## Background
A consumer brand sells build-it-yourself science kits to families and has them made under contract. It wants a wheeled dragon robot kit: a child of eight or older puts it together, then watches it lurch forward across the floor. The brand plans on 100,000 kits a year.

## Goals
- The jaw, wings and tail all move as the dragon travels.
- It covers 1 m in 15 s or less, on a play mat and on a bare table.
- It runs for at least 2 hours on a fresh 1.5 V supply of a common household size.
- It holds its pose when switched off.
- The child finds no more than 40 loose pieces, and needs only a small cross-head screwdriver, with no soldering or wet glue.
- The factory price, packed, is at most US$3.50.

## Constraints
- At every point of its stride the toy stays within 300 mm long, 120 mm wide and 180 mm high, the room in the shop display.
- It weighs at most 200 g, ready to run.
- It survives a 1 m drop on to a hard floor.
- A finger put in the jaw must not be nipped.
- The battery can be reached only with a tool, and the fastener cannot get lost.
- It is used indoors and must pass EN 71-1, ASTM F963 and IEC 62115.
- The maker is a general toy factory with moulding, die-casting, press, wire and spring shops, pad printing, plating, ultrasonic welding, sewing and hand assembly lines. Its suppliers sell small motors, switches, fasteners, turned parts, rubber goods and packaging.

The designer's answer:

## What the walk has to deliver
A metre in 15 s is 67 mm/s. The toy will weigh about 164 g, or 1.6 N, with about half of that on whatever pushes. At a friction of 0.6 the push is 0.8 × 0.6 = 0.5 N. The jaw, wings and tail must move too, so the question is how few moving pieces can do all of it.

## One motor, and legs that push
A motor on the wheels would roll the toy easily, but the jaw, wings and tail would then need a train of their own. A second motor and its wiring do not suit a US$3.50 kit. I use one motor to rock a pair of legs, and let the same rocking links carry the head, wings and tail.

The rear wheels are feet: square holes key them to the axle and legs, so they never turn. As the legs swing back, the body rolls ahead on its front wheels. When they come forward, a ratchet stops the front axle from running back and the feet slide up. Without the ratchet, each return would undo most of the push.

## Sizing the stride
The links have a 40 mm pitch. A 15 mm crank and a 39.5 mm crank link rock the neck link through 44°, and a pin link passes the same swing to the winged leg link. The rear axle is 80 mm from the legs' pivot, so the wheelbase goes from 85 to 144 mm.

A 20 mm crank would give a longer stride. But the folded rear axle would then come to about 26 mm from the crank link's pin, where the wheel's 21.5 mm radius and the link's 6.5 mm half-width need 28. With 15 mm the distance is 31.3 mm, which leaves a gap of 3.3.

The display sets the scale. A 50 mm pitch, with everything else in proportion, makes a toy about 320 mm long and 199 high. Both are too big.

One push turns the 46 mm front wheels by 192°. The ratchet has ten teeth of 36°, so that is 5.33 teeth, and the toy runs back only a third of a tooth, or 5 mm. Each turn of the crank gives five teeth: π × 23 = 72 mm.

## Gearing that also holds the pose
A single-start worm on an 18-tooth wheel, then 10 teeth on 40, gives 72 to 1. At 6,000 rpm loaded the crank makes 83 rpm, and the toy does 100 mm/s where the tyres grip. The worm's lead angle is only 4.8°, which a friction of 0.08 holds, and dry acetal on nylon has more, so the legs cannot drive it back and the pose holds. A train of spur gears would waste less power but let the body sink.

The push of 0.5 N acts at the sole, some 100 mm below the legs' pivot. That is 1.25 N at the 40 mm pin, and about 19 mN·m at the 15 mm crank. I take 20 as the peak, still to be tested. The motor gives 0.5 mN·m running and 2.5 stalled. With 30% of that getting through the worm, the crank has 11 running and about 55 stalled. The cell limits the stall current to about 1.6 A of the motor's 2.2, which leaves about 39; I still size the parts for 55. A 48 to 1 train would be faster, but would leave only 26 against that peak of 20.

The worm and crank gear are acetal and the cluster gear between them is nylon, so unlike plastics run together. The shafts are 2 mm steel in plain notches.

## Choosing the cell and where it goes
At 0.45 A, an AAA cell of about 0.8 Ah lasts 1.8 hours, which is too short. An AA cell of about 1.5 Ah lasts 3.3. A C cell weighs some 40 g more and takes the toy past 200 g.

End to end, the 60 mm gearbox and the 56 mm cell bay would take up 116 mm of deck. I stack them, and the tower round the cell becomes the lower jaw. The body is one moulding with deck, jaw, gearbox and rear arms.

## Joints a child can snap together
Metal pins and clips would add loose pieces and cost, so each link joint is a moulded split pin of 5.8 mm in a 6.1 mm hole. The barbs measure 6.7 across, so each leg bends 0.3 on the way in. On a leg 1.5 thick and 6.4 long that is 1.5 × 1.5 × 0.3 / 6.4² = 1.6% strain, under the 2.5% or so that ABS stands in a single bend. Polystyrene is cheaper but too brittle for these pins and the drop, so the body, links and wheels are ABS.

The head hangs on two such pins and rests by its own weight against a prong on each neck link. A finger in the mouth simply lifts it.

## Shapes that leave the mould without slides
At 100,000 a year all the plastic pieces made for the kit are injection moulded, with walls of about 1.5 mm and draft of 0.5 to 1°. The body's pins have their barbs fore and aft and their slots open up and down, so the two mould halves form them. The pin links are moulded on edge for the same reason. In the crank, steel reaches the barbs through two windows in the arm. The shafts are headed from wire and the battery's contact clips are stamped from brass.

## Bought parts and wiring
I buy a 130-size motor, a 3 A slide switch, eyelets, five 2.2 × 8 tapping screws, self-adhesive eyes and two rubber tyres. The tyres have a 40 mm bore and stretch over the front wheels' 43 mm rims, which brings these wheels to 46 mm. The motor's leads run out through the gearbox's rear wall to two eyelets under the deck. There the child pushes in a cap that wedges the bare ends together. No lead crosses a moving joint.

## Factory work, then the child's
The factory presses the gears, cranks and worm on their shafts, fits the contacts, switch and tyres, and solders the fixed leads. That leaves 35 loose pieces, screws included and the cell apart; with all of those parts loose there would be more than 40.

The child drops in the countershaft, crankshaft and motor, screws on the gearbox cover and caps the wires. The front axle and pawl clip in, then the links, head, rear axle, tail and wheels. The cell goes in last, behind a cover with one screw. The same screw is all that a change of cell needs.

## Check against the brief
- **Jaw, wings and tail move:** met, once for each turn of the crank.
- **1 m in 15 s:** 10 s by estimate where the tyres grip; not shown on a mat or a smooth table. On a mat, feet that push with a friction of 0.6 also drag with 0.5 N as they slide up, which is all that the tyres hold. Both frictions must be measured there, and weight moved on to the front wheels if the feet drag as hard. On a table bare ABS front wheels would skid back when locked and leave only about 40 mm a turn, or 18 s, so they have rubber tyres. At a friction of 0.6 these hold 0.6 × 0.8 = 0.5 N, twice the 0.3 × 0.8 = 0.24 N with which the ABS feet drag as they slide up. The feet may still slip as they push: one of the five teeth lost leaves 58 mm a turn, or 12.5 s, but two would leave 43 and miss. A table run must show the 48 mm a turn that 15 s asks.
- **2 hours:** 3.3 by estimate; to be tested.
- **Holds its pose:** met by the worm.
- **Pieces and tools:** met, with 35 pieces and one screwdriver.
- **Price:** not costed; the packed price must be worked out against the US$3.50. The single motor and moulded pins serve it; the rubber tyres add to it, and a thermal cut-out will too.
- **Size:** met, at about 256 × 99 × 159 mm at the worst points of the stride, within 300 × 120 × 180.
- **Mass:** met by estimate. The pieces as drawn come to about 164 g, under the 200 allowed.
- **Drop:** not shown. Stopped in 10 mm, a 1 m fall hits with 1.6 × 1 / 0.01 = 160 N, far above what the front axle's hooks hold; they must be made stronger, unless the buyer takes an axle that clips back in, as below, and then the drop must be tested.
- **Standards:** missed until the two weak spots below are cured; the rest is to be tested.
- **Finger in the jaw:** the teeth stay about 10 mm apart and only the head's weight bears on a finger; to be tested.
- **Battery access:** met as to the tool, but the screw can still get lost. A thin collar keeps it in the cover only by its thread, so a few turns more bring it out; it needs a plain neck behind its thread.

Two weak spots could hurt a child and must go before release; the model that follows still has them. There is no slip clutch or fuse, so a stalled toy must be switched off, and its motor heats up until then. A stall draws only about twice the peak of a stride, too little to trip a resettable fuse for sure, so a thermal cut-out on the motor must open instead; at what temperature has to be tested. The 3.3 mm gap between rear wheel and crank link shrinks as the pins take up their play, and a small finger could be pinched there, or just inboard, where leg and neck link close to about 6.5 mm low down and 8.6 mm by the legs' pivot. As these wheels never turn, their rims must be cut back there, alike fore and aft as one moulding serves both sides, and the bows of both links made flatter, until a finger has room even at the tightest point; how far has to be worked out.

The front axle's hooks should let go at about 6 N at a wheel, so a hard tug unclips it. That stays open: they must reach more than 1 mm under the axle, unless the buyer, still to be asked, takes an axle that clips back in.

design.py (build123d, millimetres) builds the pieces and their assembly, and ends with product, the parts list, where each made piece names the folder of its shop programs. Its other words: bodies: what moves as one, the first standing still; joins: how the copies of a body hold; joints: a tree, each at 0 in the pose drawn; stops: copies that meet at the end of a range; loops: pins that close a linkage; couples: gears, screws, belts and cables; followers: pushed along until they touch; rolls: how it runs on the floor; cables: drawn only; order: each copy with the way it comes from, and how far; show: about six seconds of the product at work; along: threaded on before the wire is fixed; yearly: how many are made in a year; spec: the ratings, loads, sizes and flows of such a product; turn: leaves its place by turning; drives: what moves each axis. Part 1 of 2:

FILE: design.py
import math

from build123d import *


# The body has its own frame: x from the front axle along the deck, y across, z square to the deck.
WALL = 1.5
DRAFT = 1
RIB_T, RIB_DRAFT = 1.3, 0.7  # ribs inside the body
PLAY = 0.2  # between faces that rub
LEAD_IN = 0.3

# Linkage
LINK = 40  # pitch of the parallelogram
CRANK_R, CRANK_LINK = 15, 39.5  # one push turns the ratchet wheel by five teeth and a third, and the folded legs keep their wheels clear of the crank links
NECK = 47  # middle pin to head pin
NECK_KINK = 12
LINK_W, LINK_T = 13, 4
RIM_W, RIM_T, WEB_T = 1.3, 3.6, 1.4
BOW, NECK_BOW, WING_BOW, CRANK_LINK_BOW = 8.6, 12.4, 10, 8
EYE_D, HOLE_D, EYE_HUB, EYE_RING = 9.6, 6.1, 1.2, 0.8  # an eye has a hub on its inner side and a ring on its outer side
EYE_L = EYE_HUB + LINK_T + EYE_RING
PIN_D, PIN_SLOT, BARB, PIN_HEAD, PIN_FLATS = 5.8, 1.5, 0.45, 2.4, 4.6
PIN_LEG = EYE_L + 2 * PLAY
PIN_NECK_SLOT, CRANK_PIN_SLOT = (2.8, 3.5), (2.9, 3.4)  # at the root and the far end: the tapered legs bend 0.3 at 1.5% strain
PIN_LINK_T, PIN_LINK_BOSS = 3, 7.6
LAYER = LINK_T + PLAY
LINK_Y = 28.5  # middle of the S-links
PIN_SEAT_Y = LINK_Y - LINK_T / 2 - EYE_HUB - PLAY
PIN_LINK_Y = PIN_SEAT_Y - LINK_T / 2
PIVOT_Z = 11.5
O, C = (36.5, -7), (86.5, PIVOT_Z)  # crankshaft, middle pin
D = (C[0] + LINK, PIVOT_Z)  # rear pin
LEG_ANGLE = 232  # from the deck, as the toy stands
WING_ROOT, WING_ELBOW, WING_HEEL = (2, 5.5), (18.3, 4.5), (2.5, -5.8)
WING_TIPS = [(31, -18), (25, -20), (13.7, -19.5)]
WING_FLARE = (0.3, -0.12)  # outward slopes along and across the link
WING_T, WING_RIB_T, WING_RIB_W = 1.3, 2.5, 1.1
PRONG_AT, PRONG, PRONG_L, PRONG_RIB = (6.5, -7.5), (5, 2.4), 4.4, 9  # from the head pin

# Deck and nose
SKIRT_Z, DECK_Z, DECK_EDGE = 9, 13, 2.5
NOSE_X, NOSE_W, NOSE_R, NOSE_END, WAIST_X = -10, 46, 6, 15, 22
ROLL_X, ROLL_R = -1, 15  # the deck rolls down to the nose
DECK_W, DECK_END = 36, 110.5
HOOD_X, HOOD_W, HOOD_GAP, HOOD_TOP = (-13.5, 11), 9, 5.4, 18
PAWL_AT, PAWL_PIN_D, PAWL_TAB, PAWL_TAB_R = (2.5, 14.5), 2.6, (-3, 6.6), 4.8
PAWL_W, PAWL_TAB_T, PAWL_BORE = 4.4, 2.6, 2.8
PAWL_LIPS = (245, 350)  # degrees round the pin: the mouth opens 0.4 to pass it
PAWL_BOW_AT, PAWL_BOW_R, PAWL_BOW_T = 50, 2.3, 0.9  # the sprung bow, from the rear lip
WINDOW, WINDOW_Y = (8, 7.4), 11
HOOK_W, HOOK_T, HOOK_TIP, HOOK_GAP = (11.4, 6), (1.8, 1.5), -6.8, 4.4  # at root and tip; each hook reaches 1 under the axle
HOOK_RIB, HOOK_FRAME_Z = (1.2, 5), 10
BLEND = 1  # where the jaw and the hood rise from the deck
SADDLE_L = 9.6
DISC_STOP_L = 3  # two ribs of the right saddle meet the axle's disc if the axle is put in end for end

# Lower jaw, cell bay and switch
JAW_X, JAW_W, GUM_Z, LEDGE_Z = 25.7, 25.2, 22, 20.5
RECESS_W, BAY_W = 21.8, 20
FANG_X, FANG_PITCH, FANG_Z, FANGS = 29.7, 8.2, 29.2, 10
BAY_X = (27.3, 83.5)
TROUGH_R = 7.4  # takes an AA cell, IEC LR6
CELL_D, CELL_L, CELL_BUTTON = 14.3, 50.3, (5.1, 1.2)
CELL_Z = DECK_Z - TROUGH_R + CELL_D / 2 + 0.05
CELL_RIBS_X = (45, 66)
CLIP_T, CLIP_W, CLIP_R, CLIP_LEGS, CLIP_SEAT_Z = 0.3, 8, 0.3, (10.6, 4.6), 17.6
CLIP_WINDOW, CLIP_WINDOW_AT, CLIP_BARB = (3, 1.5), 9.4, (0.45, 2.4, 1.3)  # a window in the long leg snaps over a barb of the wall
CLIP_Z = CLIP_SEAT_Z + CLIP_R
CLIP_BARB_Z = CLIP_Z - CLIP_WINDOW_AT + PLAY / 2
SPRING_D, SPRING_WIRE, SPRING_COILS, SPRING_FREE = 5.5, 0.5, 3, 9
SPRING_L = BAY_X[1] - BAY_X[0] - 2 * CLIP_T - CELL_L
LID_SCREW_X, LID_SEAT_Z, LID_END, LID_LIP, LID_TAB = 21, 18.3, 84.3, 6.6, (2.5, 6, 1.4)
LID_RIM = (1.3, 0.4)
LID_COLLAR_T, LID_RELIEF = 0.8, 1.5  # the screw cuts through a collar of one pitch, which still holds its thread when it has left the relieved boss
SWITCH_X, SWITCH_Z, SWITCH, SWITCH_PIN, SWITCH_PITCH = 103, 19.5, (6.9, 12.7, 8), (0.4, 1.2, 3.2), 4.7  # a 3 A slide switch
LEVER, SWITCH_TRAVEL, SWITCH_WINDOW, STUD_Y = (3, 4, 4), 4, (5.2, 11), 7.5
SWITCH_FLOOR_Z, SWITCH_ROOM_END = 2, 108.5
SWITCH_RIB_Y, SWITCH_RIB_Z = 5.6, 14.5  # the switch stands in ribs, under a plate that is solvent-welded on the ledge
POST_D, POST_Y, POST_Z = 8.4, 7.5, -3.5  # terminal posts
EYELET_D, EYELET_BORE, EYELET_L, EYELET_RIM = 3.6, 3, 3, (5.6, 0.3)
CAP_D, CAP_H, CAP_GAP, CAP_STEM = 7.8, 5, 1.2, 3.5
CAP_WEDGE, CAP_RIB_L = (2.75, 2.1), 1.8  # the stem at the eyelet's mouth and at its tip, round which lie strands of 0.16
LEAD_D, LEAD_Y, LEAD_Z, LEAD_HOLE = 1, 8.5, 17.7, (106.6, 2.4)
ARM_Y, ARM_T, ARM_W, ARM_EDGE, BAR_X, BOSS_D = 19.2, 2.4, 11, 0.8, 116, 8.6
TIE_END = DECK_END - DECK_EDGE - 0.5

# Gearbox
BOX_X, BOX_RIM_Z, BOX_STEP_X, BOX_STEP_Z, BOX_WALL, BOX_R = (24, 84), -9.5, 73, -14, 2, 2.5
BAY_WINDOW, FLUTE_D, FLUTE_PITCH = (2.6, 16), 3, 4.5  # the fluted bay in the rear wall
MODULE, PRESSURE, BACKLASH = 0.5, 20, 0.06
GEAR_TEETH, PINION_TEETH, WHEEL_TEETH, SHIFT = 40, 10, 18, 0.25
WORM_PITCH_D, WORM_L, WORM_TURNS, WORM_THIN = 6, 8, 4, 0.16
WORM_LEAD = math.pi * MODULE
WORM_PLAIN = (WORM_L - WORM_TURNS * WORM_LEAD) / 2
GEAR_Y, GEAR_T, GEAR_HUB = 5, 2, (5, 1.2)
GEAR_FLOAT = (0.15, 0.35)  # between its cheeks, toward the worm and away from it
CLUSTER_FACE = 5
SHAFT_D, SHAFT_BORE, CRANK_BORE, SHAFT_NOTCH, SHAFT_EDGE = 2, 1.95, 1.97, 2.2, 0.2  # gears and cranks are pressed on knurls
CRANKSHAFT_L, COUNTERSHAFT_L = 54, 24
GEAR_SEAT_D, COLLAR = 2.4, (3.6, 0.8)  # the crank gear passes the shaft's end freely, and is pressed up to a collar
FLAT_AT, FLAT_L = 0.7, 5.5  # a flat at each end of the crankshaft, both in one plane, sets the cranks in phase before the knurl behind it bites
MESH_ANGLE, MESH_BIAS = 26, 0.05  # the notches sit toward each other, as the teeth push the shafts apart
POCKET, POCKET_WALL, POCKET_Y, POCKET_Z = (5.4, 5.4), 1.1, 10.6, -6
TAB_W, FINGER = 5.7, (1.9, 1.8)
CRANK_HUB_D, CRANK_ARM_W, CRANK_ARM_T, CRANK_HUB_Y = 7, 10, 2, 18.2
MOTOR_X, MOTOR_D, MOTOR_FLATS, MOTOR_L, MOTOR_CAP = 53.6, 20.1, 15.1, 25, 5  # the can of a 130-size motor
MOTOR_BOSS, MOTOR_REAR_BOSS, MOTOR_BLOCK, MOTOR_SHAFT_L = (6.15, 1.7), (10, 2.3), (8.5, 1.4), 10
CRADLE_X = (60, 75)
LEAD_SLOT_Y = 12
SCREW_D, SCREW_L, SCREW_HEAD, PILOT_D, SCREW_BOSS_D = 2.2, 8, (4.2, 1.8), 1.7, 4.4  # tapping screws ST2.2
PILOT_L, PILOT_END_D, BOSS_DRAFT = 16, 1.5, 0.5  # the gearbox's bosses are cored as deep as a pin of steel can reach
SCREW_CLEAR_D, COUNTERBORE_D, CUP_D, CUP_FLOOR = 2.4, 4.8, 7.4, 1.4
BOX_SCREWS = [(x, side * y) for x, y in ((41, 12.2), (69, 14)) for side in (-1, 1)]
COVER_Z, COVER_STEP_X, COVER_STEP_Z, PAD_W, BAND_X, BAND_W, BAND_Z = -14.4, 51.5, -16.5, 20, 73, 30, -20

# Axles and wheels
WHEEL_R, REAR_WHEEL_R, WHEEL_W, WHEEL_Y = 23, 21.5, 7, 44
RUBBER_W, RUBBER_T = 6.4, 1.5  # the front tyres, as they lie on their rims
TYRE_T, SPOKE_W, SPOKES, GROOVES, GROOVE, HUB_D = 1.6, 1.4, 6, 72, (0.7, 0.35), 10
FOOT_ANGLE, SPOKE_ANGLE = 64, -6
REAR_WHEEL_Y = LINK_Y + LINK_T / 2 + PLAY + WHEEL_W / 2
LEG_SQUARE = 6.3  # keys the rear axle to the legs
SQUARE, SQUARE_PLAY, SQUARE_BARB, SQUARE_HEAD, SQUARE_SLOT = 5.4, 0.1, 0.4, 2, 2
JOURNAL_D, FLANGE, FLANGE_T, DISC_D, DISC_T, DISC_Y = 6.4, 7.2, 1.4, 11.4, 1.2, -20.4
RATCHET_R, RATCHET_ROOT, RATCHET_TEETH, RATCHET_W, RATCHET_SEAT, RATCHET_AT = 8.5, 6.6, 10, 6.4, 7.6, 139
KEY, SPINE_W, CATCH_SLOT = (1.2, 1), 3.4, 1
BLOCK_Y = 11  # the tail's clip sits between two blocks of the rear axle
TAIL_CLIP_W, TAIL_T, TAIL_RIM_T = 2 * (BLOCK_Y - PLAY), 1.3, 2.8
TAIL_LIP, TAIL_LIP_W = 0.3, 6
TAIL_BACK = [(16, 41), (24.5, 41)]
TAIL_SPINES = [((30.5, 40), 8), ((40, 37.5), 7), ((49, 35), 6.5), ((58, 33.5), 5.5), ((68, 32.5), 6.5), ((79, 32), 5.5), ((90.5, 33.5), 3.5), ((97.5, 35), 4.5), ((105, 36), 2.5)]  # root and height
TAIL_TIP = (118.5, 39)
TAIL_BELLY = [(112, 33.5), (98, 27.5), (66, 21), (41, 17), (22, 10.5), (4, -1.5)]

# Head, from its pins
HEAD_TILT = 3.5
HEAD_W, SNOUT_X, CHEEK_X = 48, -54, 11
CROWN_Z, CROWN_W, SHOULDER_Z, BROW_Z, BROW_X, CHEEK_Z = 2.5, 38, -4, 6, (-7.5, -1.5), -9
SIDE_TEETH = [(-5.5, -7.5), (-10, -14), (-14, -7), (-18.5, -14.5), (-22.5, -7.3), (-27, -15), (-30.5, -7.6), (-35, -15.3), (-39, -8), (-44.5, -17.5), (-49.5, -8.5), (SNOUT_X, -18)]  # gums and tips in turn
FANG_GUMS, FANG_TIPS = [(13, -8.5), (50, -8.3), (90, -8)], [(30, -19), (69, -21)]  # degrees round the snout, height
CHEEK_EDGE_Z, HEAD_LOW, TOOTH_R, BROW_R, CREASE_R = 0, -24, 0.6, 2.4, 2.5
RIDGES_X, RIDGE_L, NOSTRIL = (-15, -25, -35), 29, (-51.5, 9)
EYE_AT, EYE_TURN = (5.5, 17.5), 6
EYE_CUP_D, EYE_CUP_T, STEM_D, STEM_L = 26, 6.5, 4, 5  # the stem is pressed into the head
GOOGLY_D, GOOGLY_T, PUPIL_D = 20, 4, 12
PRESS, CRUSH, CRUSH_RIB_R, STEM_GRIP_L = 0.06, 0.09, 0.4, 3  # PRESS where the builder pushes by hand, CRUSH on an eyelet's flats

LOW, HIGH = (Align.CENTER, Align.CENTER, Align.MIN), (Align.CENTER, Align.CENTER, Align.MAX)


def polar(centre, radius, angle):
    return centre[0] + radius * math.cos(math.radians(angle)), centre[1] + radius * math.sin(math.radians(angle))


def bearing(a, b):
    return math.degrees(math.atan2(b[1] - a[1], b[0] - a[0]))


def corner(a, b, opposite):
    """The angle between the sides a and b of a triangle."""
    return math.degrees(math.acos((a * a + b * b - opposite**2) / (2 * a * b)))


def slope(angle):
    return math.tan(math.radians(angle))


B, E, R = polar(C, LINK, LEG_ANGLE), polar(D, LINK, LEG_ANGLE), polar(D, 2 * LINK, LEG_ANGLE)
H = polar(C, NECK, LEG_ANGLE - 180 + NECK_KINK)
CRANK_ANGLE = bearing(O, B) - corner(CRANK_R, math.dist(O, B), CRANK_LINK)
A = polar(O, CRANK_R, CRANK_ANGLE)
G = polar(O, MODULE * (GEAR_TEETH + PINION_TEETH) / 2, MESH_ANGLE)
MOTOR_Z = G[1] - (MODULE * WHEEL_TEETH + WORM_PITCH_D) / 2
PITCH = -bearing((0, 0), R)  # the deck's slope with both axles level
HEAD_ANGLE, LINK_ANGLE, AXLE_ANGLE = -PITCH - HEAD_TILT, LEG_ANGLE - 180, SPOKE_ANGLE - PITCH
RATIO = WHEEL_TEETH * GEAR_TEETH / PINION_TEETH


def up(z):
    return Plane.XY.offset(z)


def down(z):
    """A sketch plane that faces down; its y runs the other way."""
    return Plane((0, 0, z), x_dir=(1, 0, 0), z_dir=(0, 0, -1))


def across(y):
    """A sketch plane in x and z, which faces -y."""
    return Plane.XZ.offset(-y)


def span(x0, x1, width, radius=0):
    """A rectangle from x0 to x1, centred across."""
    with BuildSketch() as outline:
        with Locations(((x0 + x1) / 2, 0)):
            RectangleRounded(x1 - x0, width, radius) if radius else Rectangle(x1 - x0, width)
    return outline.sketch


def tongue(centre, end, width):
    """An outline that is round about centre at its front and square at end."""
    with BuildSketch() as outline:
        with BuildLine():
            Polyline((centre, -width / 2), (end, -width / 2), (end, width / 2), (centre, width / 2))
            ThreePointArc((centre, width / 2), (centre - width / 2, 0), (centre, -width / 2))
        make_face()
    return outline.sketch


def drafted(outline, z0, z1, draft=DRAFT):
    """The outline raised or sunk from z0 to z1, narrowing on the way."""
    prism = Solid.extrude(Pos(0, 0, z0) * outline.face(), Vector(0, 0, z1 - z0))
    return prism.draft(prism.faces().sort_by(Axis.Z)[1:-1], Plane((0, 0, z0), z_dir=(0, 0, z1 - z0)), draft)


def rib(x, y, length, width, z0, z1, draft=RIB_DRAFT):
    """A rib that grows from z0 and has its sizes at its tip, z1."""
    grow = 2 * abs(z1 - z0) * slope(draft)
    return Pos(x, y) * drafted(span(-(length + grow) / 2, (length + grow) / 2, width + grow), z0, z1, draft)


def post(x, y, diameter, z0, z1, draft=RIB_DRAFT):
    """A round boss or core pin that grows from z0 and has its diameter at its tip, z1."""
    plane = Plane((x, y, z0), z_dir=(0, 0, z1 - z0))
    return Solid.make_cone(diameter / 2 + abs(z1 - z0) * slope(draft), diameter / 2, abs(z1 - z0), plane)


def press_hole(x, y, diameter, z0, z1):
    """A hole from z0 to z1 with eight flats, which a pin of that diameter crushes."""
    r = (diameter - CRUSH) / 2
    with BuildPart() as hole:
        with BuildSketch():
            RegularPolygon(r, 8, major_radius=False)
        extrude(amount=abs(z1 - z0))
        Cone(r + LEAD_IN, r - 0.1, LEAD_IN + 0.1, align=LOW)
    return Plane((x, y, z0), z_dir=(0, 0, z1 - z0)) * hole.part


def crush_ribs(radius, length):
    """Three round ribs on a circle, from z = 0 up, each with a pointed lead-in."""
    with BuildPart() as ribs:
        with PolarLocations(radius, 3):
            Cylinder(CRUSH_RIB_R, length, align=LOW)
            with Locations((0, 0, length)):
                Cone(CRUSH_RIB_R, CRUSH_RIB_R / 3, 2 * LEAD_IN, align=LOW)
    return ribs.part


def notch(x, z, width, depth, y0, y1):
    """A round-topped notch about (x, z) that opens downward, from y0 to y1."""
    flare = width / 2 + depth * slope(DRAFT)
    with BuildPart() as cut:
        with BuildSketch(across(y1)):
            with BuildLine():
                Polyline((x - width / 2, z), (x - flare, z - depth), (x + flare, z - depth), (x + width / 2, z))
                ThreePointArc((x + width / 2, z), (x, z + width / 2), (x - width / 2, z))
            make_face()
        extrude(amount=y1 - y0)
    return cut.part


def bowed(a, b, bow):
    """The arc from a to b that stands bow to the left of its chord."""
    middle = polar(((a[0] + b[0]) / 2, (a[1] + b[1]) / 2), bow, bearing(a, b) + 90)
    return Edge.make_three_point_arc(a, middle, b)


def band(arcs, width):
    with BuildSketch() as outline:
        for arc in arcs:
            SlotArc(arc, width)
    return outline.sketch


def pin_head(grip):
    """The pin's own circle, set off to +x and -x to make two barbs with a rounded lead-in."""
    r, tip = PIN_D / 2, grip + PIN_HEAD
    with BuildPart() as head:
        for x in (-BARB, BARB):
            with BuildSketch(Plane.XZ):
                with BuildLine():
                    Polyline((x + r - 0.9, tip), (x, tip), (x, grip), (x + r, grip), (x + r, grip + 0.4))
                    TangentArc((x + r, grip + 0.4), (x + r - 0.9, tip), tangent=(0, 1))
                make_face()
            revolve(axis=Axis((x, 0, 0), (0, 0, 1)))
    return head.part


def snap_pin(grip):
    """A split pin along z, whose barbs begin grip above its root. Its legs are as long as an eye, which so bears at their root."""
    tip, root = grip + PIN_HEAD, grip - PIN_LEG + 0.05
    half = [(PIN_NECK_SLOT[0] / 2, root), (PIN_NECK_SLOT[1] / 2, grip - 0.3), (PIN_SLOT / 2, grip + 0.5), (PIN_SLOT / 2, tip + 1)]
    with BuildPart() as pin:
        add(pin_head(grip))
        Box(2 * PIN_D, PIN_FLATS, 2 * tip, mode=Mode.INTERSECT)
        Cylinder(PIN_D / 2, grip, align=LOW)
        with BuildSketch(Plane.XZ) as slot:
            Polygon(*half, *[(-x, z) for x, z in half[::-1]], align=None)
            fillet(slot.vertices().filter_by_position(Axis.Y, root - 1, grip), 0.7)
        extrude(amount=PIN_D, both=True, mode=Mode.SUBTRACT)
    return pin.part


def both_sides(solid):
    return [solid, solid.mirror(Plane.XZ)]


def deck_outline(inset=0):
    nose, waist = NOSE_W / 2 - inset, DECK_W / 2 - inset
    half = [(NOSE_X + inset, nose), (NOSE_END - inset / 3, nose), (WAIST_X - inset / 3, waist), (DECK_END - inset, waist)]
    with BuildSketch() as outline:
        Polygon(*[(x, -y) for x, y in half], *half[::-1], align=None)
        fillet(outline.vertices().group_by(Axis.X)[0], NOSE_R - inset)
        fillet(outline.vertices().filter_by_position(Axis.X, NOSE_END - 1, WAIST_X + 1), 5)
        fillet(outline.vertices().group_by(Axis.X)[-1], DECK_EDGE + 0.5 - inset)
    return outline.sketch


def nose_roll(inset=0):
    """The air over the nose's curve."""
    with BuildPart() as air:
        with BuildSketch(Plane.XZ):
            with Locations((ROLL_X, DECK_Z - ROLL_R)):
                Rectangle(2 * ROLL_R, 2 * ROLL_R, align=(Align.MAX, Align.MIN))
                Circle(ROLL_R - inset, mode=Mode.SUBTRACT)
        extrude(amount=NOSE_W, both=True)
    return air.part


def hood_opening():
    return drafted(span(HOOD_X[0] + WALL - 0.2, HOOD_X[1] - WALL + 0.2, HOOD_GAP + 0.3), HOOD_TOP + 1, SKIRT_Z - 1, RIB_DRAFT)


def hook_room():
    """The window over a pair of axle hooks, and the room between them down to the square ledges of their barbs."""
    seat = JOURNAL_D / 2 + PLAY / 2
    half = [(WINDOW[0] / 2, DECK_Z + 1), (seat, 0), (seat - 0.05, -math.sqrt(seat**2 - (HOOK_GAP / 2) ** 2))]
    with BuildPart() as room:
        with BuildSketch(Plane.XZ):
            Polygon(*[(-x, z) for x, z in half], *half[::-1], align=None)
        extrude(amount=WINDOW[1], both=True)
        add(drafted(span(-WINDOW[0], WINDOW[0], WINDOW[1]), DECK_Z + 1, HOOK_TIP), mode=Mode.INTERSECT)
    return room.part


def axle_hooks():
    """Two sprung hooks with a lead-in, each backed by a rib; a low frame round the window joins their roots."""
    under, root, back = DECK_Z - WALL, WINDOW[0] / 2 + HOOK_T[0], JOURNAL_D / 2 + HOOK_T[1]
    with BuildPart() as hooks:
        with BuildSketch(Plane.XZ):
            Polygon((-root, under), (-back, HOOK_TIP), (back, HOOK_TIP), (root, under), align=None)
        extrude(amount=HOOK_W[0], both=True)
        half = [(HOOK_W[0] / 2, under), (HOOK_W[0] / 2 - 0.3, HOOK_FRAME_Z), (WINDOW[1] / 2 - 0.15, HOOK_FRAME_Z), (HOOK_W[1] / 2, HOOK_TIP)]
        with BuildSketch(Plane.YZ):
            Polygon(*[(-y, z) for y, z in half], *half[::-1], align=None)
        extrude(amount=2 * root, both=True, mode=Mode.INTERSECT)
        with BuildPart():
            with BuildSketch(Plane.XZ):
                Polygon((-root - HOOK_RIB[0], under), (-back, HOOK_RIB[1]), (back, HOOK_RIB[1]), (root + HOOK_RIB[0], under), align=None)
            extrude(amount=RIB_T, both=True)
            add(rib(0, 0, 4 * root, RIB_T, under, HOOK_RIB[1]), mode=Mode.INTERSECT)
        half = [(HOOK_GAP / 2, 0), (HOOK_GAP / 2 + 0.03, -3), (back - 1.1, HOOK_TIP), (back - 1.1, HOOK_TIP - 1)]
        with BuildSketch(Plane.XZ):
            Polygon(*[(-x, z) for x, z in half], *half[::-1], align=None)
        extrude(amount=HOOK_W[0], both=True, mode=Mode.SUBTRACT)
        add([hook_room(), nose_roll(WALL / 2)], mode=Mode.SUBTRACT)
    return hooks.part


def saddle(y, z0, thickness):
    """A bearing of the front axle."""
    with BuildPart() as wall:
        with BuildSketch(across(y)):
            Polygon((-SADDLE_L / 2, z0), (-SADDLE_L / 2 + 0.3, 0), (SADDLE_L / 2 - 0.3, 0), (SADDLE_L / 2 + 3, z0), align=None)
            Circle(JOURNAL_D / 2 + PLAY / 2, mode=Mode.SUBTRACT)
        extrude(amount=WALL, both=True)
        add(rib(0, y, 3 * SADDLE_L, thickness, z0, 0), mode=Mode.INTERSECT)
    return wall.part


def pawl_hood():
    with BuildPart() as hood:
        with BuildSketch(Plane.XZ):
            with BuildLine():
                top = Spline((HOOD_X[1], DECK_Z + 1.8), (1, HOOD_TOP), (-8, HOOD_TOP - 2.4), (HOOD_X[0] + 0.1, SKIRT_Z + 2))
                Polyline(top @ 1, (HOOD_X[0], SKIRT_Z), (HOOD_X[1] + 0.15, SKIRT_Z), top @ 0)
            make_face()
        extrude(amount=HOOD_W, both=True)
        add(drafted(span(HOOD_X[0] - 1, HOOD_X[1] + 1, HOOD_W), SKIRT_Z, HOOD_TOP + 1), mode=Mode.INTERSECT)
        fillet(hood.edges().filter_by(GeomType.LINE, reverse=True).filter_by(lambda edge: edge.length > HOOD_X[1] - HOOD_X[0] and edge.center().Z > DECK_Z), 0.6)
        add(drafted(span(HOOD_X[0] - 1, HOOD_X[0] + WALL + 0.5, HOOD_GAP + 0.3), HOOD_TOP + 1, SKIRT_Z + 1.8, RIB_DRAFT), mode=Mode.SUBTRACT)
    return hood.part


def cove(x, width):
    """The section at x of the blend between the deck and a wall that is width across at the skirt's edge."""
    half = width / 2 - (DECK_Z - SKIRT_Z) * slope(DRAFT)
    with BuildSketch(Plane.YZ.offset(x)) as section:
        with BuildLine():
            Polyline((half + BLEND, DECK_Z), (half + BLEND, DECK_Z - 0.5), (half - 0.5, DECK_Z - 0.5), (half - 0.5, DECK_Z + BLEND), (half - BLEND * slope(DRAFT), DECK_Z + BLEND))
            RadiusArc((half - BLEND * slope(DRAFT), DECK_Z + BLEND), (half + BLEND, DECK_Z), -1.2 * BLEND)
        make_face()
    return section.sketch


def jaw_blend():
    section = cove(JAW_X, JAW_W)
    with BuildPart() as blend:
        add(both_sides(Solid.extrude(section.face(), Vector(DECK_END - DECK_EDGE - JAW_X, 0, 0))))
        revolve(section, Axis((JAW_X, 0, 0), (0, 0, 1)), 180)
    return blend.part


def hood_blend():
    """It follows the deck down the nose's curve."""
    section = cove(ROLL_X, HOOD_W)
    with BuildPart() as blend:
        extrude(section, HOOD_X[1] - ROLL_X, dir=(1, 0, 0))
        revolve(section, Axis((ROLL_X, 0, DECK_Z - ROLL_R), (0, -1, 0)), 45)
        add(drafted(deck_outline(0.1), SKIRT_Z, HOOD_TOP), mode=Mode.INTERSECT)
        mirror(about=Plane.XZ)
    return blend.part


def lower_jaw():
    """The tower round the cell, with its two rows of teeth."""
    line = [(JAW_X - JAW_W, GUM_Z)]
    for k in range(FANGS):
        line += [(FANG_X + (k - 0.5) * FANG_PITCH, GUM_Z), (FANG_X + k * FANG_PITCH, FANG_Z)]
    line += [(FANG_X + (FANGS - 0.5) * FANG_PITCH, GUM_Z), (DECK_END + 1, GUM_Z)]
    with BuildPart() as jaw:
        add(drafted(tongue(JAW_X, DECK_END, JAW_W), SKIRT_Z, FANG_Z, DRAFT))
        with Locations((0, 0, DECK_Z - WALL)):
            Box(2 * BOX_X[1] - BOX_WALL, 2 * JAW_W, DECK_Z, align=HIGH, mode=Mode.SUBTRACT)
        with BuildSketch(Plane.XZ) as air:
            Polygon(*line, (DECK_END + 1, FANG_Z + 1), (JAW_X - JAW_W, FANG_Z + 1), align=None)
            fillet(air.vertices().filter_by_position(Axis.Y, GUM_Z - 1, FANG_Z + 0.5).filter_by_position(Axis.X, JAW_X, DECK_END), 0.7)
        extrude(amount=JAW_W, both=True, mode=Mode.SUBTRACT)
        grow = (FANG_Z - LEDGE_Z) * slope(RIB_DRAFT)
        add(drafted(tongue(JAW_X, SWITCH_ROOM_END + 0.7 + grow, RECESS_W + 2 * grow), FANG_Z, LEDGE_Z, RIB_DRAFT), mode=Mode.SUBTRACT)
        with Locations((JAW_X - JAW_W / 2, 0, LEDGE_Z)):
            Box(2 * WALL + 2, LID_LIP + 2 * PLAY, WALL + 1, align=LOW, mode=Mode.SUBTRACT)
    return jaw.part


def cell_bay():
    grow = (LEDGE_Z + 1 - CELL_Z) * slope(RIB_DRAFT) - 0.01
    with BuildPart() as room:
        with BuildSketch(Plane.YZ):
            with Locations((0, DECK_Z)):
                Circle(TROUGH_R)
                Rectangle(JAW_W, JAW_W, align=(Align.CENTER, Align.MIN))
        extrude(amount=DECK_END)
        add(drafted(span(BAY_X[0] - grow, BAY_X[1] + grow, BAY_W), LEDGE_Z + 1, 0, RIB_DRAFT), mode=Mode.INTERSECT)
    return room.part


def clip_barb_steel():
    """The window under a barb of the cell bay's end wall, which lies at x = 0 and faces +x."""
    return rib(0.85, 0, 1.6, CLIP_BARB[1] + 0.8, SWITCH_FLOOR_Z - 1, CLIP_BARB_Z)


def clip_barb():
    """A square ledge under a ramp, on that wall."""
    with BuildPart() as barb:
        with BuildSketch(Plane.XZ.shift_origin((0, 0, CLIP_BARB_Z))):
            Polygon((-0.1, 0), (CLIP_BARB[0], 0), (CLIP_BARB[0], 0.3), (-0.1, CLIP_BARB[2]), align=None)
        extrude(amount=CLIP_BARB[1] / 2, both=True)
    return barb.part


def bay_ends(solid):
    return [Pos(BAY_X[0]) * solid, Pos(BAY_X[1]) * Rot(0, 0, 180) * solid]


def arch(width):
    return band([bowed(C, D, BOW)], width)


def rear_arms():
    """Two arched arms with the body's four snap pins, and the bar between them."""
    outer = ARM_Y + ARM_T
    with BuildPart() as arms:
        extrude(across(outer) * arch(ARM_W), ARM_T, dir=(0, -1, 0))
        fillet(arms.faces().sort_by(Axis.Y)[-1].edges(), ARM_EDGE)
        with BuildSketch(Plane.YZ):
            Polygon((ARM_Y + 0.2, PIVOT_Z - 10), (outer - 0.2, PIVOT_Z - 10), (outer, PIVOT_Z), (outer - 0.3, PIVOT_Z + 20), (ARM_Y + 0.3, PIVOT_Z + 20), (ARM_Y, PIVOT_Z), align=None)
        extrude(amount=2 * D[0], mode=Mode.INTERSECT)
        with BuildSketch(Plane.YZ.offset(C[0])):  # a web ties the arm to the deck's edge from the middle pin almost to the deck's end
            edge, under, top = DECK_W / 2, DECK_Z - WALL, DECK_Z + DECK_EDGE
            Polygon((edge - 3, DECK_Z), (edge - 3, under + 0.1), (edge - 1, under + 0.1), (edge - 1, SKIRT_Z), (edge + 0.02, SKIRT_Z), (edge + 0.1, under),
                    (ARM_Y + 1.3, under), (ARM_Y + 1.4, top), (ARM_Y - 0.15, top), (ARM_Y - 0.2, DECK_Z), align=None)
        extrude(amount=TIE_END - C[0])
        for (x, z), root in ((C, DECK_W / 2 - 1), (D, ARM_Y + 1)):
            seat = Plane((x, PIN_SEAT_Y, z), x_dir=(1, 0, 0), z_dir=(0, 1, 0))
            with Locations(seat):
                Cylinder(BOSS_D / 2, PIN_SEAT_Y - root, align=HIGH)
                add(snap_pin(PIN_LEG))
            for turn in (0, 90, 180):  # gussets
                with BuildSketch(Plane((x, 0, z), x_dir=(math.cos(math.radians(turn)), 0, math.sin(math.radians(turn))), z_dir=(-math.sin(math.radians(turn)), 0, math.cos(math.radians(turn))))):
                    Polygon((0, outer - 1), (ARM_W / 2 - 0.1, outer - 1), (ARM_W / 2 - 0.1, outer + 0.5), (BOSS_D / 2 - 0.3, PIN_SEAT_Y - 0.6), (0, PIN_SEAT_Y - 0.6), align=None)
                extrude(amount=RIB_T / 2, both=True)
            add(rib(x, (ARM_Y + PIN_SEAT_Y) / 2, 2.4, 2.6, z - ARM_W, z + 2), mode=Mode.SUBTRACT)  # cored from below
        mirror(about=Plane.XZ)
        with BuildPart(mode=Mode.PRIVATE) as bar:
            extrude(across(0) * arch(ARM_W), ARM_Y + 1, both=True)
            with Locations((BAR_X, 0, PIVOT_Z)):
                Box(LINK, 2 * LINK, LINK, align=(Align.MIN, Align.CENTER, Align.MIN), mode=Mode.INTERSECT)
            add(bar_room(), mode=Mode.SUBTRACT)
        add(bar.part)
    return arms.part


def bar_room(wall=WALL, wider=0):
    """The hollow under the bar between the arms."""
    with BuildPart() as room:
        with BuildSketch(Plane.XZ):
            add(arch(ARM_W - 2 * wall))
            with BuildLine():
                add(bowed(C, D, BOW))
                Polyline(D, (D[0], 0), (C[0], 0), C)
            make_face()
        extrude(amount=LINK, both=True)
        add(drafted(span(BAR_X - 1, 2 * BAR_X, 2 * (ARM_Y + wider) + 0.3), 0, 3 * PIVOT_Z, RIB_DRAFT), mode=Mode.INTERSECT)
    return room.part


def motor_outline(play=0):
    with BuildSketch() as outline:
        Circle(MOTOR_D / 2 + play)
        Rectangle(2 * MOTOR_D, MOTOR_FLATS + 2 * play, mode=Mode.INTERSECT)
    return outline.sketch


def gearbox():
    under, inner = DECK_Z - WALL, DECK_W - 2 * BOX_WALL
    grow = (under - BOX_STEP_Z) * slope(RIB_DRAFT)
    with BuildPart() as box:
        add(drafted(span(*BOX_X, DECK_W, BOX_R), SKIRT_Z, BOX_STEP_Z, RIB_DRAFT))
        with Locations((BOX_STEP_X, 0, BOX_RIM_Z)):
            Box(DECK_END, NOSE_W, DECK_Z, align=(Align.MAX, Align.CENTER, Align.MAX), mode=Mode.SUBTRACT)
        add(drafted(span(*BOX_X, DECK_W - WALL), SKIRT_Z, under + 0.1))
        add(drafted(span(BOX_X[0] + BOX_WALL - grow, BOX_X[1] - BOX_WALL + grow, inner + 2 * grow, 1.2), BOX_STEP_Z, under + 0.2, RIB_DRAFT), mode=Mode.SUBTRACT)
        # motor cradle
        for x in CRADLE_X:
            add(rib(x, 0, RIB_T, inner + 1, under, MOTOR_Z + 3))
        extrude(Plane.YZ.offset(MOTOR_X) * Pos(0, MOTOR_Z) * motor_outline(0.05), MOTOR_L, dir=(1, 0, 0), mode=Mode.SUBTRACT)
        for x, (boss, _) in ((MOTOR_X - 0.8, MOTOR_BOSS), (MOTOR_X + MOTOR_L + 0.8, MOTOR_REAR_BOSS)):
            add(rib(x, 0, RIB_T, inner + 1, under, BOX_RIM_Z))
            top = DECK_Z - TROUGH_R - WALL - boss / 2 + 2 if x < MOTOR_X else MOTOR_Z
            add(Pos(x) * Rot(0, 0, 90) * notch(0, top, boss + 0.1, top - BOX_RIM_Z + 1, -1, 1), mode=Mode.SUBTRACT)
        # cheeks that locate the crank gear, pockets of the countershaft
        for side, hub, play in zip((-1, 1), (COLLAR[1], GEAR_HUB[1]), GEAR_FLOAT):
            add(rib(O[0] - 1, GEAR_Y + side * (GEAR_T / 2 + hub + play + RIB_T / 2), 6.6, RIB_T, under, O[1] - 1))
            add(rib(G[0], side * POCKET_Y, *POCKET, under, POCKET_Z, BOSS_DRAFT))
            add(rib(MOTOR_X - 2.3, side * POCKET_Y, 3, RIB_T, under, POCKET_Z + 1, BOSS_DRAFT))
            add(drafted(Pos(G[0], side * POCKET_Y) * span(POCKET_WALL - POCKET[0] / 2, POCKET[0] / 2 - POCKET_WALL, POCKET[1] - 2 * POCKET_WALL), POCKET_Z, under, BOSS_DRAFT), mode=Mode.SUBTRACT)
        add(notch(G[0] - MESH_BIAS, G[1], SHAFT_NOTCH, G[1] - POCKET_Z + 1, -POCKET_Y, POCKET_Y), mode=Mode.SUBTRACT)
        for x, y in BOX_SCREWS:
            reach = inner / 2 + 0.5 - abs(y)
            tie = RIB_T - 0.2 if reach > SCREW_BOSS_D / 2 + WALL else 2 * RIB_T  # a boss that touches the wall is joined fully
            add([post(x, y, SCREW_BOSS_D, under, BOX_RIM_Z, BOSS_DRAFT), rib(x, y + math.copysign(reach / 2, y), tie, reach, under, BOX_RIM_Z, BOSS_DRAFT)])
            add(post(x, y, PILOT_END_D, BOX_RIM_Z, BOX_RIM_Z + PILOT_L, BOSS_DRAFT), mode=Mode.SUBTRACT)
        # the fluted bay
        add(rib(BOX_X[1] - 0.2, 0, *BAY_WINDOW, SWITCH_FLOOR_Z, BOX_STEP_Z, BOSS_DRAFT))
        add([post(BOX_X[1] + 0.7, k * FLUTE_PITCH, FLUTE_D, SWITCH_FLOOR_Z, BOX_STEP_Z, BOSS_DRAFT) for k in (-1, 0, 1)])
        add(rib(BOX_X[1] - 1.7, 0, 2.6, BAY_WINDOW[1] - 2 * WALL, BOX_STEP_Z, SWITCH_FLOOR_Z, BOSS_DRAFT), mode=Mode.SUBTRACT)
        # bearings of the crankshaft, slots for the motor's leads
        add(notch(O[0] + MESH_BIAS, O[1], SHAFT_NOTCH, 3, -DECK_W, DECK_W), mode=Mode.SUBTRACT)
        for side in (-1, 1):
            with Locations((O[0], side * DECK_W / 2, O[1] - SHAFT_NOTCH / 2)):
                Box(TAB_W + PLAY, 2 * BOX_WALL + 0.4, 3, align=HIGH, mode=Mode.SUBTRACT)
            add(Pos(BOX_X[1] - 1, side * LEAD_SLOT_Y) * Rot(0, 0, 90) * notch(0, BOX_STEP_Z + 1.4, LEAD_D + 0.6, 2, -1.5, 1.5), mode=Mode.SUBTRACT)
    return box.part


def deck():
    """The deck with its skirt, and at the nose the pawl's hood and pin and the bearings and hooks of the front axle."""
    under = DECK_Z - WALL
    with BuildPart() as plate:
        add(drafted(deck_outline(), SKIRT_Z, DECK_Z))
        fillet(plate.faces().sort_by(Axis.Z)[-1].edges(), DECK_EDGE)
        add(nose_roll(), mode=Mode.SUBTRACT)
        add([pawl_hood(), hood_blend()])
        room = drafted(deck_outline(WALL), SKIRT_Z, under)
        add(room.fillet(DECK_EDGE - WALL, room.faces().sort_by(Axis.Z)[-1].edges()) - nose_roll(WALL), mode=Mode.SUBTRACT)
        add([hood_opening(), *both_sides(Pos(0, WINDOW_Y) * hook_room())], mode=Mode.SUBTRACT)
        with Locations((PAWL_AT[0], 0, PAWL_AT[1])):
            Cylinder(PAWL_PIN_D / 2, HOOD_GAP + WALL, rotation=(90, 0, 0))
        add(both_sides(saddle((NOSE_W - WALL) / 2, SKIRT_Z, RIB_T)))
        add(saddle(DISC_Y + DISC_T / 2 + 0.95, under, RIB_T))
        add([rib(end * (JOURNAL_D / 2 + PLAY + RIB_T / 2), -DISC_Y, RIB_T, DISC_STOP_L, under, 0) for end in (-1, 1)])
        add(both_sides(Pos(0, WINDOW_Y) * axle_hooks()))
    return plate.part


def switch_room():
    """The room behind the cell bay, less the ribs in which the switch stands."""
    floor, reach = SWITCH_FLOOR_Z + WALL, SWITCH_ROOM_END - SWITCH_X - 2.2
    with BuildPart() as ribs:
        for end in (-1, 1):
            add(both_sides(rib(SWITCH_X + end * (2.2 + reach / 2), SWITCH_RIB_Y, reach, RIB_T, floor, SWITCH_RIB_Z)))
        add(both_sides(rib(SWITCH_X, (SWITCH[1] + BAY_W) / 4 + 0.2, RIB_T, (BAY_W - SWITCH[1]) / 2, floor, SWITCH_RIB_Z)))
        with Locations((SWITCH_X, 0, SWITCH_Z - SWITCH[2])):
            Box(SWITCH[0] + PLAY, SWITCH[1] + PLAY, SWITCH[2], align=LOW, mode=Mode.SUBTRACT)
    with BuildPart() as room:
        add(drafted(span(BAY_X[1] + WALL - 0.08, SWITCH_ROOM_END, BAY_W), LEDGE_Z + 1, floor, RIB_DRAFT))
        add(ribs.part, mode=Mode.SUBTRACT)
    return room.part


def make_body():
    under = DECK_Z - WALL
    with BuildPart() as body:
        add(deck())
        add(drafted(span(BOX_X[1] - 1, DECK_END, JAW_W), SKIRT_Z, SWITCH_FLOOR_Z))
        add([*both_sides(post(SWITCH_X, POST_Y, POST_D, SWITCH_FLOOR_Z, POST_Z)), rib(SWITCH_X + 1.5, 0, 9, RIB_T, SWITCH_FLOOR_Z, POST_Z - 2.5)])
        add([lower_jaw(), jaw_blend()])
        add(gearbox())
        with BuildSketch(Plane.YZ.offset(BOX_X[0] + 1)):  # trough of the cell
            with Locations((0, DECK_Z)):
                Circle(TROUGH_R + WALL)
                Rectangle(JAW_W, JAW_W, align=(Align.CENTER, Align.MAX), mode=Mode.INTERSECT)
        extrude(amount=BOX_X[1] - BOX_X[0] - 1)
        add([cell_bay(), switch_room(), drafted(tongue(JAW_X - 0.5, BAY_X[0] - WALL + 0.08, BAY_W - 1), LEDGE_Z + 1, DECK_Z, RIB_DRAFT)], mode=Mode.SUBTRACT)
        add([solid for x in CELL_RIBS_X for solid in both_sides(rib(x, TROUGH_R + 1.6, WALL, 3, DECK_Z, LEAD_Z - LEAD_D))])
        add([post(LID_SCREW_X, 0, SCREW_BOSS_D, DECK_Z, LID_SEAT_Z), post(LID_SCREW_X, 0, SCREW_BOSS_D, under, under - 5)])
        with Locations((LID_SCREW_X, 0, LID_SEAT_Z)):
            Cylinder(PILOT_D / 2, LEDGE_Z, align=HIGH, mode=Mode.SUBTRACT)
            Cylinder(SCREW_CLEAR_D / 2, LID_RELIEF, align=HIGH, mode=Mode.SUBTRACT)
        # holes of the eyelets and the leads
        add(both_sides(press_hole(SWITCH_X, POST_Y, EYELET_D, POST_Z, POST_Z + EYELET_L)), mode=Mode.SUBTRACT)
        add(both_sides(post(SWITCH_X, POST_Y, EYELET_BORE, POST_Z + EYELET_L, SWITCH_FLOOR_Z)), mode=Mode.SUBTRACT)
        with Locations(*[(LEAD_HOLE[0], side * LEAD_HOLE[1], SWITCH_FLOOR_Z) for side in (-1, 1)]):
            Cylinder(LEAD_D, WALL, align=LOW, mode=Mode.SUBTRACT)
        # barbs and seats of the contact clips, way of the black lead
        add(bay_ends(clip_barb_steel()), mode=Mode.SUBTRACT)
        add(bay_ends(clip_barb()))
        with Locations((BAY_X[0] - WALL / 2, 0, CLIP_SEAT_Z), (BAY_X[1] + WALL / 2, 0, CLIP_SEAT_Z)):
            Box(2 * WALL, CLIP_W + PLAY, LEDGE_Z - CLIP_SEAT_Z, align=LOW, mode=Mode.SUBTRACT)
        with Locations((BAY_X[1] + WALL / 2, LEAD_Y - 0.2, LEAD_Z - LEAD_D)):
            Box(2 * WALL, 2 * LEAD_D, LEDGE_Z - LEAD_Z + LEAD_D, align=LOW, mode=Mode.SUBTRACT)
        add(rear_arms())
    return body.part


def cover_step(inset, x0, x1, width, z0, z1, edge):
    """One terrace of the gearbox cover, or with inset the room inside it."""
    solid = drafted(span(x0 + inset, x1 - inset, width - 2 * inset, max(BOX_R - inset, 1.2)), z0, z1 + inset)
    return solid.chamfer(edge - 0.5 * inset, None, solid.faces().sort_by(Axis.Z)[0].edges())


def gear_bulge(inset):
    r, half = MODULE * (GEAR_TEETH + 2) / 2 + 0.4 + WALL - inset, GEAR_T / 2 + 0.6 + WALL - inset
    with BuildPart() as bulge:
        with BuildSketch(Plane.XY):
            Polygon((0, -half - 0.6), (r - 0.5, -half), (r, -half + 0.5), (r, half - 0.5), (r - 0.5, half), (0, half + 0.6), align=None)
        revolve(axis=Axis.Y)
        with Locations((0, 0, COVER_Z + WALL / 2 + inset - O[1])):
            Box(3 * r, 3 * r, 3 * r, align=LOW, mode=Mode.SUBTRACT)
    return Pos(O[0], GEAR_Y, O[1]) * bulge.part


def cover_form(inset=0):
    x0, x1, width = BOX_X[0] + PLAY, BOX_X[1] - PLAY, DECK_W - 2 * PLAY
    with BuildPart() as form:
        add(cover_step(inset, x0, COVER_STEP_X + 8, width, BOX_RIM_Z, COVER_Z, 1))
        add(cover_step(inset, COVER_STEP_X, x1, width, BOX_RIM_Z, COVER_STEP_Z, 1))
        add(cover_step(inset, COVER_STEP_X + 0.3, BAND_X + 6, PAD_W, COVER_Z + 1, MOTOR_Z - MOTOR_FLATS / 2 - WALL, 1.3))
        add(cover_step(inset, BAND_X - 1.2, x1 - 0.3, BAND_W, COVER_Z + 1, BAND_Z, 1.3))
        add(gear_bulge(inset))
    return form.part


def make_gearbox_cover():
    with BuildPart() as cover:
        add(cover_form())
        add(cover_form(WALL), mode=Mode.SUBTRACT)
        with Locations((BOX_STEP_X - PLAY, 0, BOX_STEP_Z)):
            Box(DECK_W, NOSE_W, DECK_Z, align=(Align.MIN, Align.CENTER, Align.MIN), mode=Mode.SUBTRACT)
        with BuildSketch(down(BOX_STEP_Z)):  # closes the fluted bay
            with Locations((BOX_X[1] - 0.2, 0)):
                RectangleRounded(*BAY_WINDOW, 0.5)
                with GridLocations(1, FLUTE_PITCH, 1, 3):
                    with Locations((0.9, 0)):
                        Circle(FLUTE_D / 2)
        extrude(amount=WALL)
        for x, y in BOX_SCREWS:
            floor = (COVER_Z if x < COVER_STEP_X else COVER_STEP_Z) + WALL - 0.3
            add(post(x, y, CUP_D - 0.3, floor, BOX_RIM_Z))
            add(post(x, y, COUNTERBORE_D, BAND_Z, BOX_RIM_Z - CUP_FLOOR), mode=Mode.SUBTRACT)
            with Locations((x, y, BOX_RIM_Z)):
                Cylinder(SCREW_CLEAR_D / 2, CUP_FLOOR, align=HIGH, mode=Mode.SUBTRACT)
        for side in (-1, 1):  # tabs and fingers that close the shafts' bearings
            with Locations((O[0], side * (DECK_W / 2 - PLAY - WALL / 2), BOX_RIM_Z)):
                Box(TAB_W, WALL, O[1] - SHAFT_NOTCH / 2 - BOX_RIM_Z, align=LOW)
            add(rib(G[0], side * (POCKET_Y - POCKET[1] / 2 + FINGER[1] / 2), *FINGER, COVER_Z + WALL, G[1] - SHAFT_NOTCH / 2))
    return cover.part


def make_battery_cover():
    with BuildPart() as cover:
        with BuildSketch(up(LEDGE_Z)):
            add(tongue(JAW_X, LID_END, RECESS_W - 2 * PLAY))
            add(span(JAW_X - JAW_W / 2 + 0.2, JAW_X, LID_LIP))
        extrude(amount=WALL + LID_RIM[1])
        chamfer(cover.faces().sort_by(Axis.Z)[-1].edges(), LEAD_IN)
        add(drafted(tongue(JAW_X, LID_END - LID_RIM[0], RECESS_W - 2 * PLAY - 2 * LID_RIM[0]), GUM_Z + LID_RIM[1], GUM_Z, 30), mode=Mode.SUBTRACT)
        add(post(LID_SCREW_X, 0, CUP_D, LEDGE_Z, LID_SEAT_Z))
        with Locations((LID_END + 0.35, 0, LEDGE_Z)):
            Box(*LID_TAB, align=HIGH)
        add(post(LID_SCREW_X, 0, COUNTERBORE_D + 0.4, GUM_Z, LID_SEAT_Z + CUP_FLOOR), mode=Mode.SUBTRACT)
        with Locations((LID_SCREW_X, 0, LID_SEAT_Z)):
            Cylinder(SCREW_CLEAR_D / 2, CUP_FLOOR - LID_COLLAR_T, align=LOW, mode=Mode.SUBTRACT)
            Cylinder(PILOT_D / 2, CUP_FLOOR, align=LOW, mode=Mode.SUBTRACT)
    return cover.part


def make_switch_plate():
    """A frame under its window holds the switch down."""
    with BuildPart() as plate:
        with BuildSketch(up(LEDGE_Z)):
            add(span(LID_END + 0.4, SWITCH_ROOM_END + 0.5, RECESS_W - 2 * PLAY))
        extrude(amount=WALL)
        with Locations((SWITCH_X, 0, SWITCH_Z)):
            Box(SWITCH[0], SWITCH[1], LEDGE_Z - SWITCH_Z, align=LOW)
        add(drafted(span(SWITCH_X - SWITCH_WINDOW[0] / 2, SWITCH_X + SWITCH_WINDOW[0] / 2, SWITCH_WINDOW[1]), GUM_Z, SWITCH_Z, 12), mode=Mode.SUBTRACT)
        with Locations(*[(SWITCH_X, side * STUD_Y, GUM_Z) for side in (-1, 1)]):
            Cone(1.6, 1, 0.7, align=LOW)
    return plate.part


def link_blank(arcs, eyes):
    """A curved link about z = 0: a web inside a rim, with a boss at each eye."""
    with BuildPart() as link:
        extrude(band(arcs, LINK_W), RIM_T / 2, both=True)
        chamfer(link.edges().group_by(Axis.Z)[0] + link.edges().group_by(Axis.Z)[-1], LEAD_IN)
        with BuildSketch(up(WEB_T / 2), up(-RIM_T / 2)):
            add(band(arcs, LINK_W - 2 * RIM_W))
            with Locations(eyes[0], eyes[-1]):
                Circle(LINK_W / 2 - RIM_W + 0.2, mode=Mode.SUBTRACT)
        extrude(amount=(RIM_T - WEB_T) / 2, dir=(0, 0, 1), mode=Mode.SUBTRACT)
        with Locations(*eyes):
            Cylinder(EYE_D / 2, LINK_T)
    return link.part


def eye_boss(hub, ring):
    """What an eye stands out from its link: the hub at -z, the ring at +z."""
    r, ends = EYE_D / 2 - 0.1, (-LINK_T / 2 - hub, LINK_T / 2 + ring)
    with BuildPart() as boss:
        with BuildSketch(Plane.XZ) as section:
            Polygon((0, ends[0]), (r - 0.1, ends[0]), (r, 0), (r - 0.1, ends[1]), (0, ends[1]), align=None)
            fillet([v for v in section.vertices() if v.X > 1 and abs(v.Y) > LINK_T / 2 + 0.1], 0.5)
        revolve(axis=Axis.Z)
    return boss.part


def pin_hole(hub, ring):
    """The pin enters by the lead-in at -z, and its barbs catch on the square edge at +z."""
    r, ends = HOLE_D / 2, (-LINK_T / 2 - hub, LINK_T / 2 + ring)
    with BuildPart() as hole:
        with BuildSketch(Plane.XZ):
            Polygon((0, ends[0]), (r + LEAD_IN, ends[0]), (r, ends[0] + LEAD_IN), (r, ends[1]), (0, ends[1]), align=None)
        revolve(axis=Axis.Z)
    return hole.part


def make_crank_link():
    eyes = [(0, 0), (CRANK_LINK, 0)]
    with BuildPart() as link:
        add(link_blank([bowed(*eyes, -CRANK_LINK_BOW)], eyes))
        with Locations(*eyes):
            add(eye_boss(0, EYE_L - LINK_T))
            add(pin_hole(0, EYE_L - LINK_T), mode=Mode.SUBTRACT)
    return link.part


def make_left_neck_link():
    """The plain S-link, about its middle eye, with +z outward."""
    eyes = [(-LINK, 0), (0, 0), polar((0, 0), NECK, NECK_KINK)]
    with BuildPart() as link:
        add(link_blank([bowed(*eyes[:2], BOW), bowed(*eyes[1:], -NECK_BOW)], eyes))
        for eye, ring in zip(eyes, (0, EYE_RING, EYE_RING)):  # the crank link lies on the lowest eye
            with Locations(eye):
                add(eye_boss(EYE_HUB, ring))
                add(pin_hole(EYE_HUB, ring), mode=Mode.SUBTRACT)
        rest = Plane(eyes[2], x_dir=polar((0, 0), 1, HEAD_ANGLE - LINK_ANGLE), z_dir=(0, 0, 1))
        for length, height in ((PRONG_RIB, RIM_T / 2 - LEAD_IN), (PRONG[0], LINK_T / 2 + PRONG_L)):  # the head rests against a prong on a rib
            with BuildSketch(rest):
                with Locations(PRONG_AT):
                    SlotOverall(length, PRONG[1])
            extrude(amount=-height)
    return link.part


def make_right_neck_link():
    with BuildPart() as link:
        add(make_left_neck_link().mirror(Plane.XY))
    return link.part


def wing_plane():
    """The wing's middle plane, which flares outward from the top eye."""
    return Plane((3, 0, 0), x_dir=(1, 0, WING_FLARE[0]), z_dir=(-WING_FLARE[0], -WING_FLARE[1], 1))


def wing_slab(thickness):
    with BuildPart() as slab:
        with Locations(wing_plane()):
            Box(3 * LINK, 3 * LINK, thickness)
    return slab.part

def wing():
    bones = [bowed(WING_ELBOW, tip, bow) for tip, bow in zip(WING_TIPS, (1.2, 1, 1))]
    with BuildPart() as skin:
        with BuildSketch():
            with BuildLine():
                Polyline(WING_HEEL, WING_ROOT, WING_ELBOW)
                add(bones[0])
                add([bowed(a, b, -bow) for a, b, bow in zip(WING_TIPS, WING_TIPS[1:] + [WING_HEEL], (1, 2, 2.2))])
            make_face()
        extrude(amount=LINK, both=True)
        add(wing_slab(WING_T), mode=Mode.INTERSECT)
    with BuildPart() as ribs:
        with BuildSketch():
            add(band(bones, WING_RIB_W))
            SlotArc(Edge.make_line(WING_ROOT, WING_ELBOW), WING_RIB_W + 0.2)
        extrude(amount=LINK, both=True)
        add(wing_slab(WING_RIB_T), mode=Mode.INTERSECT)
        add(skin.part)
        Cylinder(LINK_W / 2 - 0.6, LINK, mode=Mode.SUBTRACT)
    return ribs.part


def square_hole(side, length):
    """A hole for a square of that side, with a lead-in at both ends."""
    side += SQUARE_PLAY
    with BuildPart() as hole:
        with BuildSketch():
            RectangleRounded(side, side, 0.6)
        extrude(amount=length / 2, both=True)
        add([drafted(span(-side / 2 - 0.1, side / 2 + 0.1, side + 0.2, 0.7), end * length / 2, end * (length / 2 - LEAD_IN), math.degrees(math.atan(0.1 / LEAD_IN))) for end in (-1, 1)])
    return hole.part


def make_left_wing_link():
    """The winged S-link, about its top eye, with +z outward."""
    eyes = [(-2 * LINK, 0), (-LINK, 0), (0, 0)]
    with BuildPart() as link:
        add(link_blank([bowed(*eyes[:2], WING_BOW), bowed(*eyes[1:], -WING_BOW)], eyes))
        add(wing())
        with Locations(*eyes[1:]):
            add(eye_boss(EYE_HUB, EYE_RING))
            add(pin_hole(EYE_HUB, EYE_RING), mode=Mode.SUBTRACT)
        with Locations(eyes[0]):
            add(square_hole(LEG_SQUARE, LINK_T), mode=Mode.SUBTRACT)
        with BuildSketch(up(WEB_T / 2)):  # points the way the link goes on
            with Locations((10 - 2 * LINK, 7.4)):
                RegularPolygon(2.6, 3, rotation=90)
        extrude(amount=0.3)
    return link.part


def make_right_wing_link():
    with BuildPart() as link:
        add(make_left_wing_link().mirror(Plane.XY))
    return link.part


def make_left_pin_link():
    """Moulded on edge, so its section is a flat lens; the long pin stands at the origin."""
    arc, r, half = bowed((0, 0), (LINK, 0), -BOW), LINK_W / 2, PIN_LINK_T / 2
    lens = [(0, -half), (r - 0.5, 0.3 - half), (r, 0.8 - half), (r, half - 0.8), (r - 0.5, half - 0.3), (0, half)]
    with BuildPart() as link:
        with BuildSketch(Plane(arc @ 0, x_dir=(arc % 0).cross(Vector(0, 0, -1)), z_dir=arc % 0)):
            Polygon(*lens, *[(-x, z) for x, z in lens[-2:0:-1]], align=None)
        sweep(path=arc)
        for x, grip in ((0, EYE_HUB + LAYER + PIN_LEG), (LINK, PIN_LEG)):
            with BuildSketch(Plane.XZ.shift_origin((x, 0, 0))):
                Polygon(*lens[:-1], (PIN_LINK_BOSS / 2, half - 0.3 * PIN_LINK_BOSS / 2 / (r - 0.5)), (PIN_LINK_BOSS / 2, LINK_T / 2), (0, LINK_T / 2), align=None)
            revolve(axis=Axis((x, 0, 0), (0, 0, 1)))
            with Locations((x, 0, LINK_T / 2)):
                add(snap_pin(grip))
        with BuildSketch(Plane.XZ):  # cores the long pin
            with Locations((0, LINK_T / 2 + 1.9)):
                SlotOverall(3.6, PIN_SLOT, rotation=90)
        extrude(amount=PIN_D, both=True, mode=Mode.SUBTRACT)
    return link.part


def make_right_pin_link():
    with BuildPart() as link:
        add(make_left_pin_link().mirror(Plane.XY))
    return link.part


def crank_pin():
    """A split pin that is drawn along its axis, so its flats and slot have draft and its neck narrows toward the arm."""
    tip = PIN_LEG + PIN_HEAD
    with BuildPart() as pin:
        add([pin_head(PIN_LEG), post(0, 0, PIN_D - 2 * (PIN_LEG + CRANK_ARM_T) * slope(BOSS_DRAFT), PIN_LEG, -CRANK_ARM_T, BOSS_DRAFT)])
        add(rib(0, 0, 2 * PIN_D, PIN_FLATS, -CRANK_ARM_T, tip, DRAFT), mode=Mode.INTERSECT)
        with BuildSketch(Plane.XZ) as slot:
            root, mouth = (width / 2 for width in CRANK_PIN_SLOT)
            Polygon((-root, 0), (root, 0), (mouth, tip), (-mouth, tip), align=None)
            fillet(slot.vertices().group_by(Axis.Y)[0], 0.6)
        extrude(amount=PIN_D, both=True, mode=Mode.SUBTRACT)
    return pin.part


def crank_blades():
    """The steel that rises through the arm to the undersides of the barbs, and leaves two windows."""
    with BuildPart() as blades:
        add(post(0, 0, PIN_D + 2.2, -CRANK_ARM_T, PIN_LEG, DRAFT))
        add(rib(0, 0, 2 * PIN_D, PIN_FLATS + 0.2, -CRANK_ARM_T, PIN_LEG, DRAFT), mode=Mode.INTERSECT)
        Box(CRANK_PIN_SLOT[1] + 0.2, 2 * PIN_D, 4 * PIN_LEG, mode=Mode.SUBTRACT)
    return blades.part


def crank_bore():
    """Round at its mouth, then with a flat on the side of the crank pin."""
    depth, flat = CRANKSHAFT_L / 2 - CRANK_HUB_Y, FLAT_AT - (SHAFT_D - CRANK_BORE) / 2
    with BuildPart() as bore:
        Cylinder(CRANK_BORE / 2, depth, align=LOW)
        with BuildSketch(Plane.XZ):
            start = depth - FLAT_L + PLAY
            Polygon((SHAFT_D / 2, start), (SHAFT_D / 2, depth), (flat, depth), (flat, start + 2 * LEAD_IN), align=None)
        extrude(amount=SHAFT_D, both=True, mode=Mode.SUBTRACT)
    return bore.part


def make_crank():
    """The arm's outer face lies on z = 0, the hub below it."""
    hub = LINK_Y + LINK_T / 2 - CRANK_HUB_Y
    with BuildPart() as crank:
        with BuildSketch():
            SlotCenterPoint((CRANK_R / 2 + 0.3, 0), (0, 0), CRANK_ARM_W)
        extrude(amount=-CRANK_ARM_T)
        chamfer(crank.faces().sort_by(Axis.Z)[-1].edges(), 0.4)
        add(post(0, 0, CRANK_HUB_D - 0.3, -CRANK_ARM_T, -hub, DRAFT))
        with Locations((0, 0, -hub)):
            add(crank_bore(), mode=Mode.SUBTRACT)
            Cone(CRANK_BORE / 2 + LEAD_IN, CRANK_BORE / 2, LEAD_IN, align=LOW, mode=Mode.SUBTRACT)
        with Locations((CRANK_R, 0)):
            add(crank_blades(), mode=Mode.SUBTRACT)
            add(crank_pin())
    return crank.part
